Hand-over after the visit to a vacuum service company, sputter and implant pumps

They maintain two-stage cryopumps of the 200 mm class and want a replacement charcoal array for the second stage, which runs at 10 to 20 K. Bare metal on it freezes argon and nitrogen, and charcoal adsorbs hydrogen. Once the charcoal is fouled, the whole array is changed. They expect to take 600 a year, at a works cost below €300 each.

**What it fits**
- The cold station is 48 mm across. It comes up from below on a finger no wider, and needs 4 mm of free gap all round.
- The pump's own kit holds the array: four #6-32 screws with washers, tightened from above, and a 47.6 mm indium gasket. The screws form a square on a 33 mm circle. That circle was scaled off a gasket, good to about 1 mm, so confirm it on a station.
- The radiation shield has a 185 mm bore. Leave at least 20 mm all round for gas to pass.
- Stay within 20 mm above the station face and 110 mm below it.

**What it must do**
- Hold at least 10 standard litres of hydrogen.
- Looking straight down from the inlet, no charcoal should show, or argon will clog it.
- Keep the metal within 1 K from end to end with 2 W flowing into the station.
- Weigh no more than 750 g, so that it cools quickly.
- Carry 18 N of frozen argon.
- Survive gloved handling: 20 N anywhere on the rim must not leave a bend.

**Environment**
- High vacuum down to 1e-9 mbar, with argon, nitrogen, hydrogen, helium and neon.
- Regeneration every few weeks, in dry nitrogen at up to 66 °C, then back to 10 K.
- No closed hollows that could leak gas slowly. No zinc, cadmium, paint or grease.

The designer's answer:

The hydrogen figure sets the size. I reckon on about 0.19 standard litres per gram of good activated carbon at this temperature, so 10 litres needs 53 g. The other loads are small. Frost gives 18 N and the array itself about 6 N, so the seat carries 24 N. The heat is only 2 W, but it may cost no more than 1 K, and that will settle the metal.

**Where 60 g of charcoal can hide**

Everything black must lie in the shadow of a top disc, and gas must get past that disc. The brief allows 145 mm across. I take 130 mm, which leaves 27.5 mm to the shield and about 30% more passage area than the limit would.

The simplest carrier is a drum with pellets on its outside. To hold the charcoal I end up with, it needs a disc of about 143 mm, which uses up the gas passage. It also closes the core at the sides, and pellets laid on a convex wall slide before the adhesive gels. Stacked rings hold enough too, but their heat must climb through posts that do nothing else.

I choose six upright V panels, open outwards, between the top disc and a bottom plate. Each panel carries its own heat upwards, and each pocket can be turned face up as a trough for laying. The legs stand 90 degrees apart and run 28 mm beyond the fold. Neighbouring panels then leave a slot of 3.3 mm at the rim, which vents the core. Two millimetres more leg would cut it to 2.3 mm.

The fold cannot be sharp. With the legs where they are, a sharp corner would reach in to 25 mm from the axis, 1 mm from the station. A 13 mm inside radius holds the metal at 30.7 mm, and lets the pellet columns run round the bend at almost even pitch. The bottom plate is open to 58 mm, so the tightest gap round the finger is 5 mm.

**The middle of the disc**

With a flat disc screwed to the station, the array would reach 107.8 mm below it, with 2 mm in hand. I sink the centre into a dish 11 mm deep instead. That uses free room above the station, brings the bottom up to 96.8 mm below the seat, and puts the screw heads under the disc's top face. The dish floor is flat over 48.2 mm, just enough for the gasket. Eight 3.8 mm holes make two squares, so the fitter finds a match at eight headings instead of four.

The wall slopes at 60 degrees. Even so it would meet the folds near the top, so each panel's upper edge is cut back 4 mm there.

**One sheet, 0.8 mm**

Oxygen-free copper conducts about 1,000 W/m K at 15 K. With 2 W spread over six panels:

- Panel: 0.33 W × 0.106 m / (2 × 1,000 × 62e-6 m²) = 0.28 K.
- Upper feet, two of 15 mm to a panel: about 0.08 K.
- Disc and dish, from the feet at 49 mm radius to the seat: about 0.37 K.

That makes about 0.73 K. Aluminium at even a quarter of that conductivity would give 3 K.

The rim sets the lower limit on thickness. Between two leg ends 58 mm apart, 20 N gives 20 × 58 / 4 = 290 N mm. If a strip 20 mm wide shares it, the stress at 0.8 mm is 136 MPa. Quarter-hard copper yields near 200 MPa, annealed copper near 70. At 0.6 mm the stress would be about 240 MPa. At 1 mm the array would weigh about 760 g. So it is 0.8 mm, quarter-hard, everywhere.

**A cage that jigs itself**

Furnace brazing would join it all at once, but would anneal the copper and lose the rim. Screws would add threads that trap gas. I split the work between two joints. Each leg has a peg at both ends, 2 mm wide, which passes through its plate and is staked into a head 3 mm long and 1.4 mm wide. The pegs fix angle and radius, and the panel edges set the height. Even with all 24 N on one plate's twelve pegs, each carries 2 N.

The lower pegs have 2.4 mm round holes. In the top disc such holes would stay open beside the heads, and a sliver of pellet could show through a slit half a millimetre wide. The upper pegs therefore have slots of 2.3 by 1 mm. With a peg hard against one side, the far edge of its slot is 0.6 mm from the peg's middle, and the head reaches 0.7 mm. The slot is 0.2 mm wider than the sheet, so it stays open underneath and traps no gas. That leaves little play, so the folds must be rolled true: a panel's two upper pegs stand 50.8 mm apart, middle to middle, within 0.2 mm. After staking, a lamp under the disc shows any head that falls short.

Heat goes through feet bent into the pocket, 15 mm long and 6.5 mm wide, soldered over a 0.1 mm gap. The solder is lead-tin with antimony, which stays tough in the cold and does not fall to tin pest. The pockets are open, so an iron reaches all 24 feet.

The cost aim favours this: one panel pattern made 3,600 times a year, no brazing fixture, and flat work cut by laser, so that no blanking die has to be paid for. The panels are cut, rolled at the fold, then bent at the feet, with reliefs 0.8 mm wide beside each foot. The dish does need press tools. It is drawn in three steps, the last of which strikes the seat flat, and the holes and slots are pierced afterwards so they keep their shape. A turned hub would add a joint to the heat path.

Bare copper tarnishes and then absorbs the shield's radiation, so the finished cage gets bright nickel. Plating comes after soldering and washing, which leaves the solder joints on clean copper.

**Laying the charcoal**

Fine granules could be sprinkled on in minutes, but a single layer of 1 mm grains weighs about a third of a layer of 3 mm pellets, which means about 4 litres of hydrogen. I buy extruded 3 mm pellets, broken to mixed lengths of 5.5, 6.5 and 8 mm. Each pocket takes 22 columns of 15, and each column holds 95 mm of pellet. Six pockets make 1,980 pellets and, at 5 mg per millimetre, 63 g.

They are pressed into an alumina-filled, low-outgassing epoxy. It shrinks 0.44% down to 10 K against copper's 0.33%; an unfilled resin shrinks about 1%. The film rises to 0.8 mm between columns with 0.1 mm under each pellet, so 0.7 mm of a 3 mm pellet is sunk and the rest can breathe.

**Order of building**

Stand six panels in the bottom plate, lower the disc over the upper pegs, stake, solder, wash and plate. Then turn one pocket up, spread its epoxy, press in its 330 pellets and let it gel before turning to the next. I allow 20 minutes a pocket, inside a 45 minute pot life. Cure, dry under vacuum, bag.

**Against the brief**

- Shield gap: met, 27.5 mm against 20.
- Height: met, 12.4 mm above the seat (limit 20) and 96.8 mm below (limit 110), peg heads included.
- Station gap: met, 5 mm at the bottom plate, where 4 is needed.
- Gasket and screws: met for a 33 mm circle. The holes have only 0.3 mm of play, so a 1 mm error would not fit. Confirm the circle before the piercing tool is made.
- Hydrogen: about 12 litres estimated, to be tested.
- Charcoal hidden: met. The disc overhangs the pellets by 4.9 mm, and the twelve upper peg heads cover their slots, even with a peg hard against one side.
- Temperature spread: 0.73 K estimated with the heat spread evenly, to be tested.
- Mass: met, about 625 g of the 750 g allowed.
- Frost: 2 N a peg against an estimated 120 N a head; pull-off to be tested.
- Rim load: to be tested. The 136 MPa is a simple beam estimate, and leaves out that the rim stands about 10 mm outside the line of the leg ends.
- 10 K to 66 °C: to be tested by cycling. The epoxy's extra shrinkage leaves roughly 25 MPa in it, and this is the joint I trust least.
- Closed hollows: none by design. Voids in the solder must be looked for.
- Vacuum of 1e-9 mbar: not shown; the finished array's outgassing has to be measured.
- Barred materials: met; it is all copper, nickel, lead-tin-antimony solder, alumina-filled epoxy and charcoal.
- Works cost: not costed, and to be worked out against the €300 before release. Laser-cut sheet, one panel pattern and self-locating pegs serve it. Two hours of laying pellets by hand works against it.

design.py (build123d, millimetres) builds the pieces and their assembly, and ends with product, the parts list, where each made piece names the folder of its shop programs. Its other words: joins: how the copies of a body hold; order: each copy with the way it comes from, and how far; stands: false if it is held, hung or bolted down; mounted: what a wall, door or bench holds; set: formed after fitting; part_of: the larger machine; carries: the load of its use; yearly: how many are made in a year; spec: the ratings, loads, sizes and flows of such a product.

FILE: design.py
"""Second-stage (15 K) charcoal array of a 200 mm cryopump."""
import math
import random
from collections import Counter, namedtuple

from build123d import *


# Cage of oxygen-free copper, staked, soldered and then nickel plated as one; a rim bears 20 N between two legs
TEMPER = "H01 quarter-hard"
SOLDER = "Pb58Sn40Sb2"  # lead keeps it tough in the cold, and antimony stops tin pest
SHEET = 0.8
DISC_D = 130
PLATE_D = 129
HEIGHT = 108
PANELS = 6
OPENING_D = 58  # passes the cold station and its finger
PEG_HOLE_D = 2.4  # in the bottom plate
PEG_SLOT_L, PEG_SLOT_W, PEG_SLOT_R = 2.3, 1, 0.15  # in the top disc, where the staked heads must cover them to hide the charcoal

# Dish: its underside is the seat on the refrigerator's cold station and takes a 47.6 mm indium gasket
FLOOR_D = 50
DISH_DEPTH = 11
DISH_SLOPE = 60
FLOOR_R = 1.6
MOUTH_R = 5
BOLT_CIRCLE = 33  # for the 8-inch pump's station, which has four screws on a square
BOLT_HOLE_D = 3.8  # clearance for the pump's #6-32 UNC screws
BOLTS = 4
BOLT_SETS = (60, 120)  # two squares, either of which fits, start at these angles

# V panel: lengths along a leg count from the end of the fold
PANEL_H = HEIGHT - 2 * SHEET
FOLD_ANGLE = 90
FOLD_R = 13
FOLD_AT = 44.5  # from the array's axis to the centre of the fold
LEG = 28
FOOT_AT = 5
FOOT_L = 15
FOOT_W = 6.5
FOOT_R = 0.8
SOLDER_GAP = 0.1  # under each foot, when the panel's edge bears on the plate
RELIEF_W = 0.8
RELIEF_H = 2.2
DISH_ROOM = 4  # between the upper feet the edge is cut back to clear the dish
PEG_AT = 22.5
PEG_W = 2
PEG_TAIL = 1.4  # stands beyond the plate until it is staked into a head
PEG_LEAD = 0.5
HEAD_L = 3
HEAD_W = 1.4
HEAD_H = 0.6
HEAD_R = 0.4

# Charcoal: one layer of pellets of mixed lengths, end to end in upright columns; 63 g hold about 12 litres of hydrogen
PELLET_D = 3
PELLET_EDGE = 0.25
GRAMS_PER_MM = 0.005
SHORT, MEDIUM, LONG = 5.5, 6.5, 8  # one grade, sold broken to random lengths
COLUMN = 7 * [SHORT] + 5 * [MEDIUM] + 3 * [LONG]
END_GAP = 0.2
COLUMNS = 22
COLUMN_PITCH = 3.1

# Epoxy bed: the pellets are pressed into a wet film, which rises round a quarter of their diameter and leaves the pores open
ADHESIVE = "Stycast 2850FT with catalyst 9"  # alumina-filled, low-outgassing; to 10 K it shrinks 0.44%, copper 0.33%
BED_T = 0.8  # where it has risen between two columns
BED_FEATHER = 0.6
BED_LEG = 26
BED_H = sum(COLUMN) + len(COLUMN) * END_GAP
BED_DROP = 0.5  # under the panel's middle, so that metal backs all of it at the fold
BOND_LINE = 0.1

LOW = (Align.CENTER, Align.MIN)
# The pocket face of a leg: x runs along the leg, y up, z into the pocket
LEG_FACE = Plane.YZ.rotated((0, 0, -FOLD_ANGLE / 2)).offset(-FOLD_R)
TOP = HEAD_H + HEIGHT  # on a bench the array stands on its lower heads
PANEL_PLACES = [Pos(0, 0, TOP - HEIGHT / 2) * place for place in PolarLocations(FOLD_AT, PANELS)]
BED_PLACES = [place * Pos(0, 0, -BED_DROP) for place in PANEL_PLACES]
PEG = LEG_FACE.from_local_coords((PEG_AT, 0, -SHEET / 2))
PEG_HOLES = [place * Pos(PEG.X, side * PEG.Y) * Rot(0, 0, side * FOLD_ANGLE / 2)  # x runs along the leg
             for place in PolarLocations(FOLD_AT, PANELS) for side in (-1, 1)]
BOLT_HOLES = [tuple(place.position)[:2] for start in BOLT_SETS for place in PolarLocations(BOLT_CIRCLE / 2, BOLTS, start)]
PELLET_NAMES = {SHORT: "Short charcoal pellet", MEDIUM: "Medium charcoal pellet", LONG: "Long charcoal pellet"}
Pellet = namedtuple("Pellet", "copy length pocket place")


def column_place(number):
    """Where a column stands in its pocket, with x pointing away from the panel."""
    radius = FOLD_R - BOND_LINE - PELLET_D / 2
    run = (number - (COLUMNS - 1) / 2) * COLUMN_PITCH
    turn = max(-FOLD_ANGLE / 2, min(FOLD_ANGLE / 2, math.degrees(run / radius)))
    return Rot(0, 0, -turn) * Pos(-radius, run - radius * math.radians(turn))


COLUMN_PLACES = [column_place(number) for number in range(COLUMNS)]


def dish_line(under=0, floor_d=FLOOR_D, floor_r=FLOOR_R, depth=DISH_DEPTH):
    """The top disc's upper face, or the face that lies so far under it, from the axis to the rim."""
    floor = floor_d / 2 + under * math.tan(math.radians(DISH_SLOPE / 2))
    mouth = floor + depth / math.tan(math.radians(DISH_SLOPE))
    low = -depth - under
    with BuildLine(mode=Mode.PRIVATE) as line:
        Polyline((0, low), (floor, low), (mouth, -under), (DISC_D / 2, -under))
        fillet(line.vertices().sort_by(Axis.X)[1], floor_r + under)
        fillet(line.vertices().sort_by(Axis.X)[-2], MOUTH_R - under)
    return line.line


def make_top_disc():
    upper, lower = dish_line(), dish_line(SHEET)
    with BuildPart() as disc:
        with BuildSketch(Plane.XZ):
            with BuildLine():
                add([upper, lower])
                Line((0, -DISH_DEPTH), (0, -DISH_DEPTH - SHEET))
                Line((DISC_D / 2, 0), (DISC_D / 2, -SHEET))
            make_face()
        revolve(axis=Axis.Z)
        with Locations(BOLT_HOLES):
            Hole(BOLT_HOLE_D / 2)
        with BuildSketch():
            with Locations(PEG_HOLES):
                RectangleRounded(PEG_SLOT_L, PEG_SLOT_W, PEG_SLOT_R)
        extrude(amount=-SHEET, mode=Mode.SUBTRACT)
    return disc.part


def make_bottom_plate():
    with BuildPart() as plate:
        with BuildSketch():
            Circle(PLATE_D / 2)
            Circle(OPENING_D / 2, mode=Mode.SUBTRACT)
            with Locations(PEG_HOLES):
                Circle(PEG_HOLE_D / 2, mode=Mode.SUBTRACT)
        extrude(amount=SHEET)
    return plate.part


def half_vee(radius, thickness, leg, height):
    """Half of the fold and one leg, with their pocket face at that radius."""
    face = LEG_FACE.offset(FOLD_R - radius)
    with BuildPart(mode=Mode.PRIVATE) as half:
        with BuildSketch(face):
            Rectangle(leg, height, align=(Align.MIN, Align.CENTER))
        extrude(amount=-thickness)
        revolve(half.faces().sort_by(Axis(face.origin, face.x_dir))[0], Axis.Z, FOLD_ANGLE / 2)
    return half.part


def make_v_panel(staked=True):
    top, bend = PANEL_H / 2, FOOT_R + SHEET
    sole = SOLDER_GAP - top
    half = half_vee(FOLD_R, SHEET, LEG, PANEL_H)
    across_leg = Plane(LEG_FACE.origin, x_dir=-LEG_FACE.z_dir, z_dir=LEG_FACE.x_dir)
    with BuildPart() as panel:
        add(half)
        # Room for the bend of each foot, and a relief on both sides of it
        with BuildSketch(LEG_FACE):
            with Locations((FOOT_AT + FOOT_L / 2, -top), (FOOT_AT + FOOT_L / 2, top)):
                Rectangle(FOOT_L, 2 * (bend + SOLDER_GAP))
                with GridLocations(FOOT_L + RELIEF_W, 0, 2, 1):
                    SlotOverall(2 * RELIEF_H, RELIEF_W, rotation=90)
        extrude(amount=-SHEET, mode=Mode.SUBTRACT)
        # Room for the dish
        with BuildSketch(LEG_FACE):
            with Locations((FOOT_AT, top)):
                RectangleRounded(FOOT_AT + FOLD_R, 2 * DISH_ROOM, RELIEF_W / 2, align=(Align.MAX, Align.CENTER))
        extrude(amount=FOLD_R, both=True, mode=Mode.SUBTRACT)
        # Lower foot, bent into the pocket
        with BuildSketch(across_leg.offset(FOOT_AT)) as section:
            with Locations((SHEET, sole)):
                Rectangle(FOOT_W, 2 * bend, align=(Align.MAX, Align.MIN))
            with Locations((0, sole + SHEET)):
                Rectangle(FOOT_W, 2 * bend, align=(Align.MAX, Align.MIN), mode=Mode.SUBTRACT)
            fillet(section.vertices().sort_by_distance((SHEET, sole))[0], bend)
            fillet(section.vertices().sort_by_distance((0, sole + SHEET))[0], FOOT_R)
            with Locations((0, sole + bend)):
                Rectangle(FOOT_W, 2 * bend, align=LOW, mode=Mode.SUBTRACT)
        foot = extrude(amount=FOOT_L)
        mirror(foot, Plane.XY)  # the upper foot leads the heat into the top disc
        # Pegs through both plates; as cut, each has a tail with a lead-in
        with BuildSketch(LEG_FACE) as pegs:
            with Locations((PEG_AT, 0)):
                Rectangle(PEG_W, HEIGHT if staked else HEIGHT + 2 * PEG_TAIL)
            if not staked:
                chamfer(pegs.vertices(), PEG_LEAD)
        extrude(amount=-SHEET)
        if staked:
            with BuildSketch(Plane((PEG.X, PEG.Y, HEIGHT / 2), x_dir=LEG_FACE.x_dir)):
                SlotOverall(HEAD_L, HEAD_W)
            head = extrude(amount=HEAD_H)
            mirror(head, Plane.XY)  # under the bottom plate
            levels = panel.edges().group_by(Axis.Z)
            fillet(levels[0] + levels[-1], HEAD_R)
        mirror(about=Plane.XZ)
    return panel.part


def make_epoxy_bed():
    half = half_vee(FOLD_R - BED_T, BED_T, BED_LEG, BED_H)
    with BuildPart() as bed:
        add(half)
        chamfer(bed.edges().filter_by(Axis.Z).sort_by(Axis.X)[-1], BED_FEATHER)
        mirror(about=Plane.XZ)
        with Locations(COLUMN_PLACES):  # the prints that the pellets leave in the wet film
            Cylinder(PELLET_D / 2, BED_H, mode=Mode.SUBTRACT)
    return bed.part


def make_pellet(length):
    with BuildPart() as pellet:
        Cylinder(PELLET_D / 2, length)
        chamfer(pellet.edges().filter_by(GeomType.CIRCLE), PELLET_EDGE)
    return pellet.part


def lay_pellets():
    """Every pellet in the order of laying; each column has the same lengths in another order."""
    mix, counts = random.Random(1), Counter()
    for pocket, bed_place in enumerate(BED_PLACES, 1):
        for column in COLUMN_PLACES:
            z = -BED_H / 2
            for length in mix.sample(COLUMN, len(COLUMN)):
                counts[length] += 1
                place = bed_place * column * Pos(0, 0, z + (length + END_GAP) / 2)
                yield Pellet(f"{PELLET_NAMES[length]}-{counts[length]}", length, pocket, place)
                z += length + END_GAP


def pocket_steps(pocket):
    """One pocket, turned face up, is coated and takes all its charcoal while the film is wet."""
    yield {"put": [f"Epoxy bed-{pocket}"], "in_place": "poured"}
    for p in PELLETS:
        if p.pocket == pocket:
            yield {"put": [p.copy], "from": list(p.place.x_axis.direction), "travel": 40}


PELLETS = list(lay_pellets())

if __name__ == "__main__":
    top_disc, bottom_plate, v_panel, epoxy_bed = make_top_disc(), make_bottom_plate(), make_v_panel(), make_epoxy_bed()
    short_pellet, medium_pellet, long_pellet = make_pellet(SHORT), make_pellet(MEDIUM), make_pellet(LONG)
    assembly = Compound(children=[
        Location((0, 0, HEAD_H)) * bottom_plate,  # Bottom plate-1
        Location((0, 0, TOP)) * top_disc,  # Top disc-1
        *[place * v_panel for place in PANEL_PLACES],  # V panel
        *[place * epoxy_bed for place in BED_PLACES],  # Epoxy bed
        *[p.place * short_pellet for p in PELLETS if p.length == SHORT],  # Short charcoal pellet
        *[p.place * medium_pellet for p in PELLETS if p.length == MEDIUM],  # Medium charcoal pellet
        *[p.place * long_pellet for p in PELLETS if p.length == LONG],  # Long charcoal pellet
    ])

POCKETS = range(1, PANELS + 1)
EXPOSED = ["Top disc-1", "Bottom plate-1", *[f"{piece}-{n}" for piece in ("V panel", "Epoxy bed") for n in POCKETS],
           *[p.copy for p in PELLETS]]
product = {
    "name": "Cryopump 15 K charcoal array",
    "yearly": 600,
    "part_of": "cryopump",
    "stands": False,  # it stands on a bench as a spare, but works hung on the cold finger
    "mounted": ["Top disc-1"],  # in use the pump's screws, split washers and indium gasket hold it by the dish
    "carries": [{"on": ["Top disc-1"], "newtons": 18}],  # frost of 1,000 standard litres of argon
    "pieces": {
        "Top disc": {"folder": "top_disc", "material": "copper OFHC", "finish": "nickel"},
        "Bottom plate": {"folder": "bottom_plate", "material": "copper OFHC", "finish": "nickel"},
        "V panel": {"folder": "v_panel", "material": "copper OFHC", "finish": "nickel", "set": True},
        "Epoxy bed": {"folder": "epoxy_bed", "material": "cast epoxy", "grade": ADHESIVE, "finish": "grey plastic"},
        **{name: {"bought": f"activated carbon pellet {PELLET_D} x {length}", "material": "activated carbon",
                  "finish": "#1c1b1a charcoal", "grams": GRAMS_PER_MM * length} for length, name in PELLET_NAMES.items()},
    },
    "joins": [
        # The staked pegs carry the cage; the feet, lead-tin soldered on bare copper before plating, carry the heat
        # The solder's fillets are left undrawn
        *[[f"V panel-{n}", plate, how] for how in ("stake", "solder") for n in POCKETS for plate in ("Bottom plate-1", "Top disc-1")],
        *[[f"Epoxy bed-{n}", f"V panel-{n}", "glue"] for n in POCKETS],
        *[[p.copy, f"Epoxy bed-{p.pocket}", "glue"] for p in PELLETS],
    ],
    "order": [
        {"put": ["Bottom plate-1"]},
        {"put": [f"V panel-{n}" for n in POCKETS], "from": [0, 0, 1], "travel": 10},
        {"put": ["Top disc-1"], "from": [0, 0, 1], "travel": 40},
        *[step for n in POCKETS for step in pocket_steps(n)],
    ],
    "spec": {
        "size": [DISC_D, DISC_D, TOP + HEAD_H],
        "grams": 625,
        "mates": [["Top disc-1", f"PCD {BOLT_CIRCLE}", [0, 0, TOP - DISH_DEPTH - SHEET], [0, 0, -1]]],
        "vacuum": EXPOSED,  # all of it lies within the vacuum; no wall bears a pressure
        "wetted": EXPOSED,
        "meets": ["H2", "He", "Ne", "Ar", "N2"],
        "mbar": 1e-9,
        "watts": 2,  # heat led into the cold station
        "bake_c": 66,  # it is never baked: this is the limit of regeneration
        "range_c": [-263, 66],
    },
}
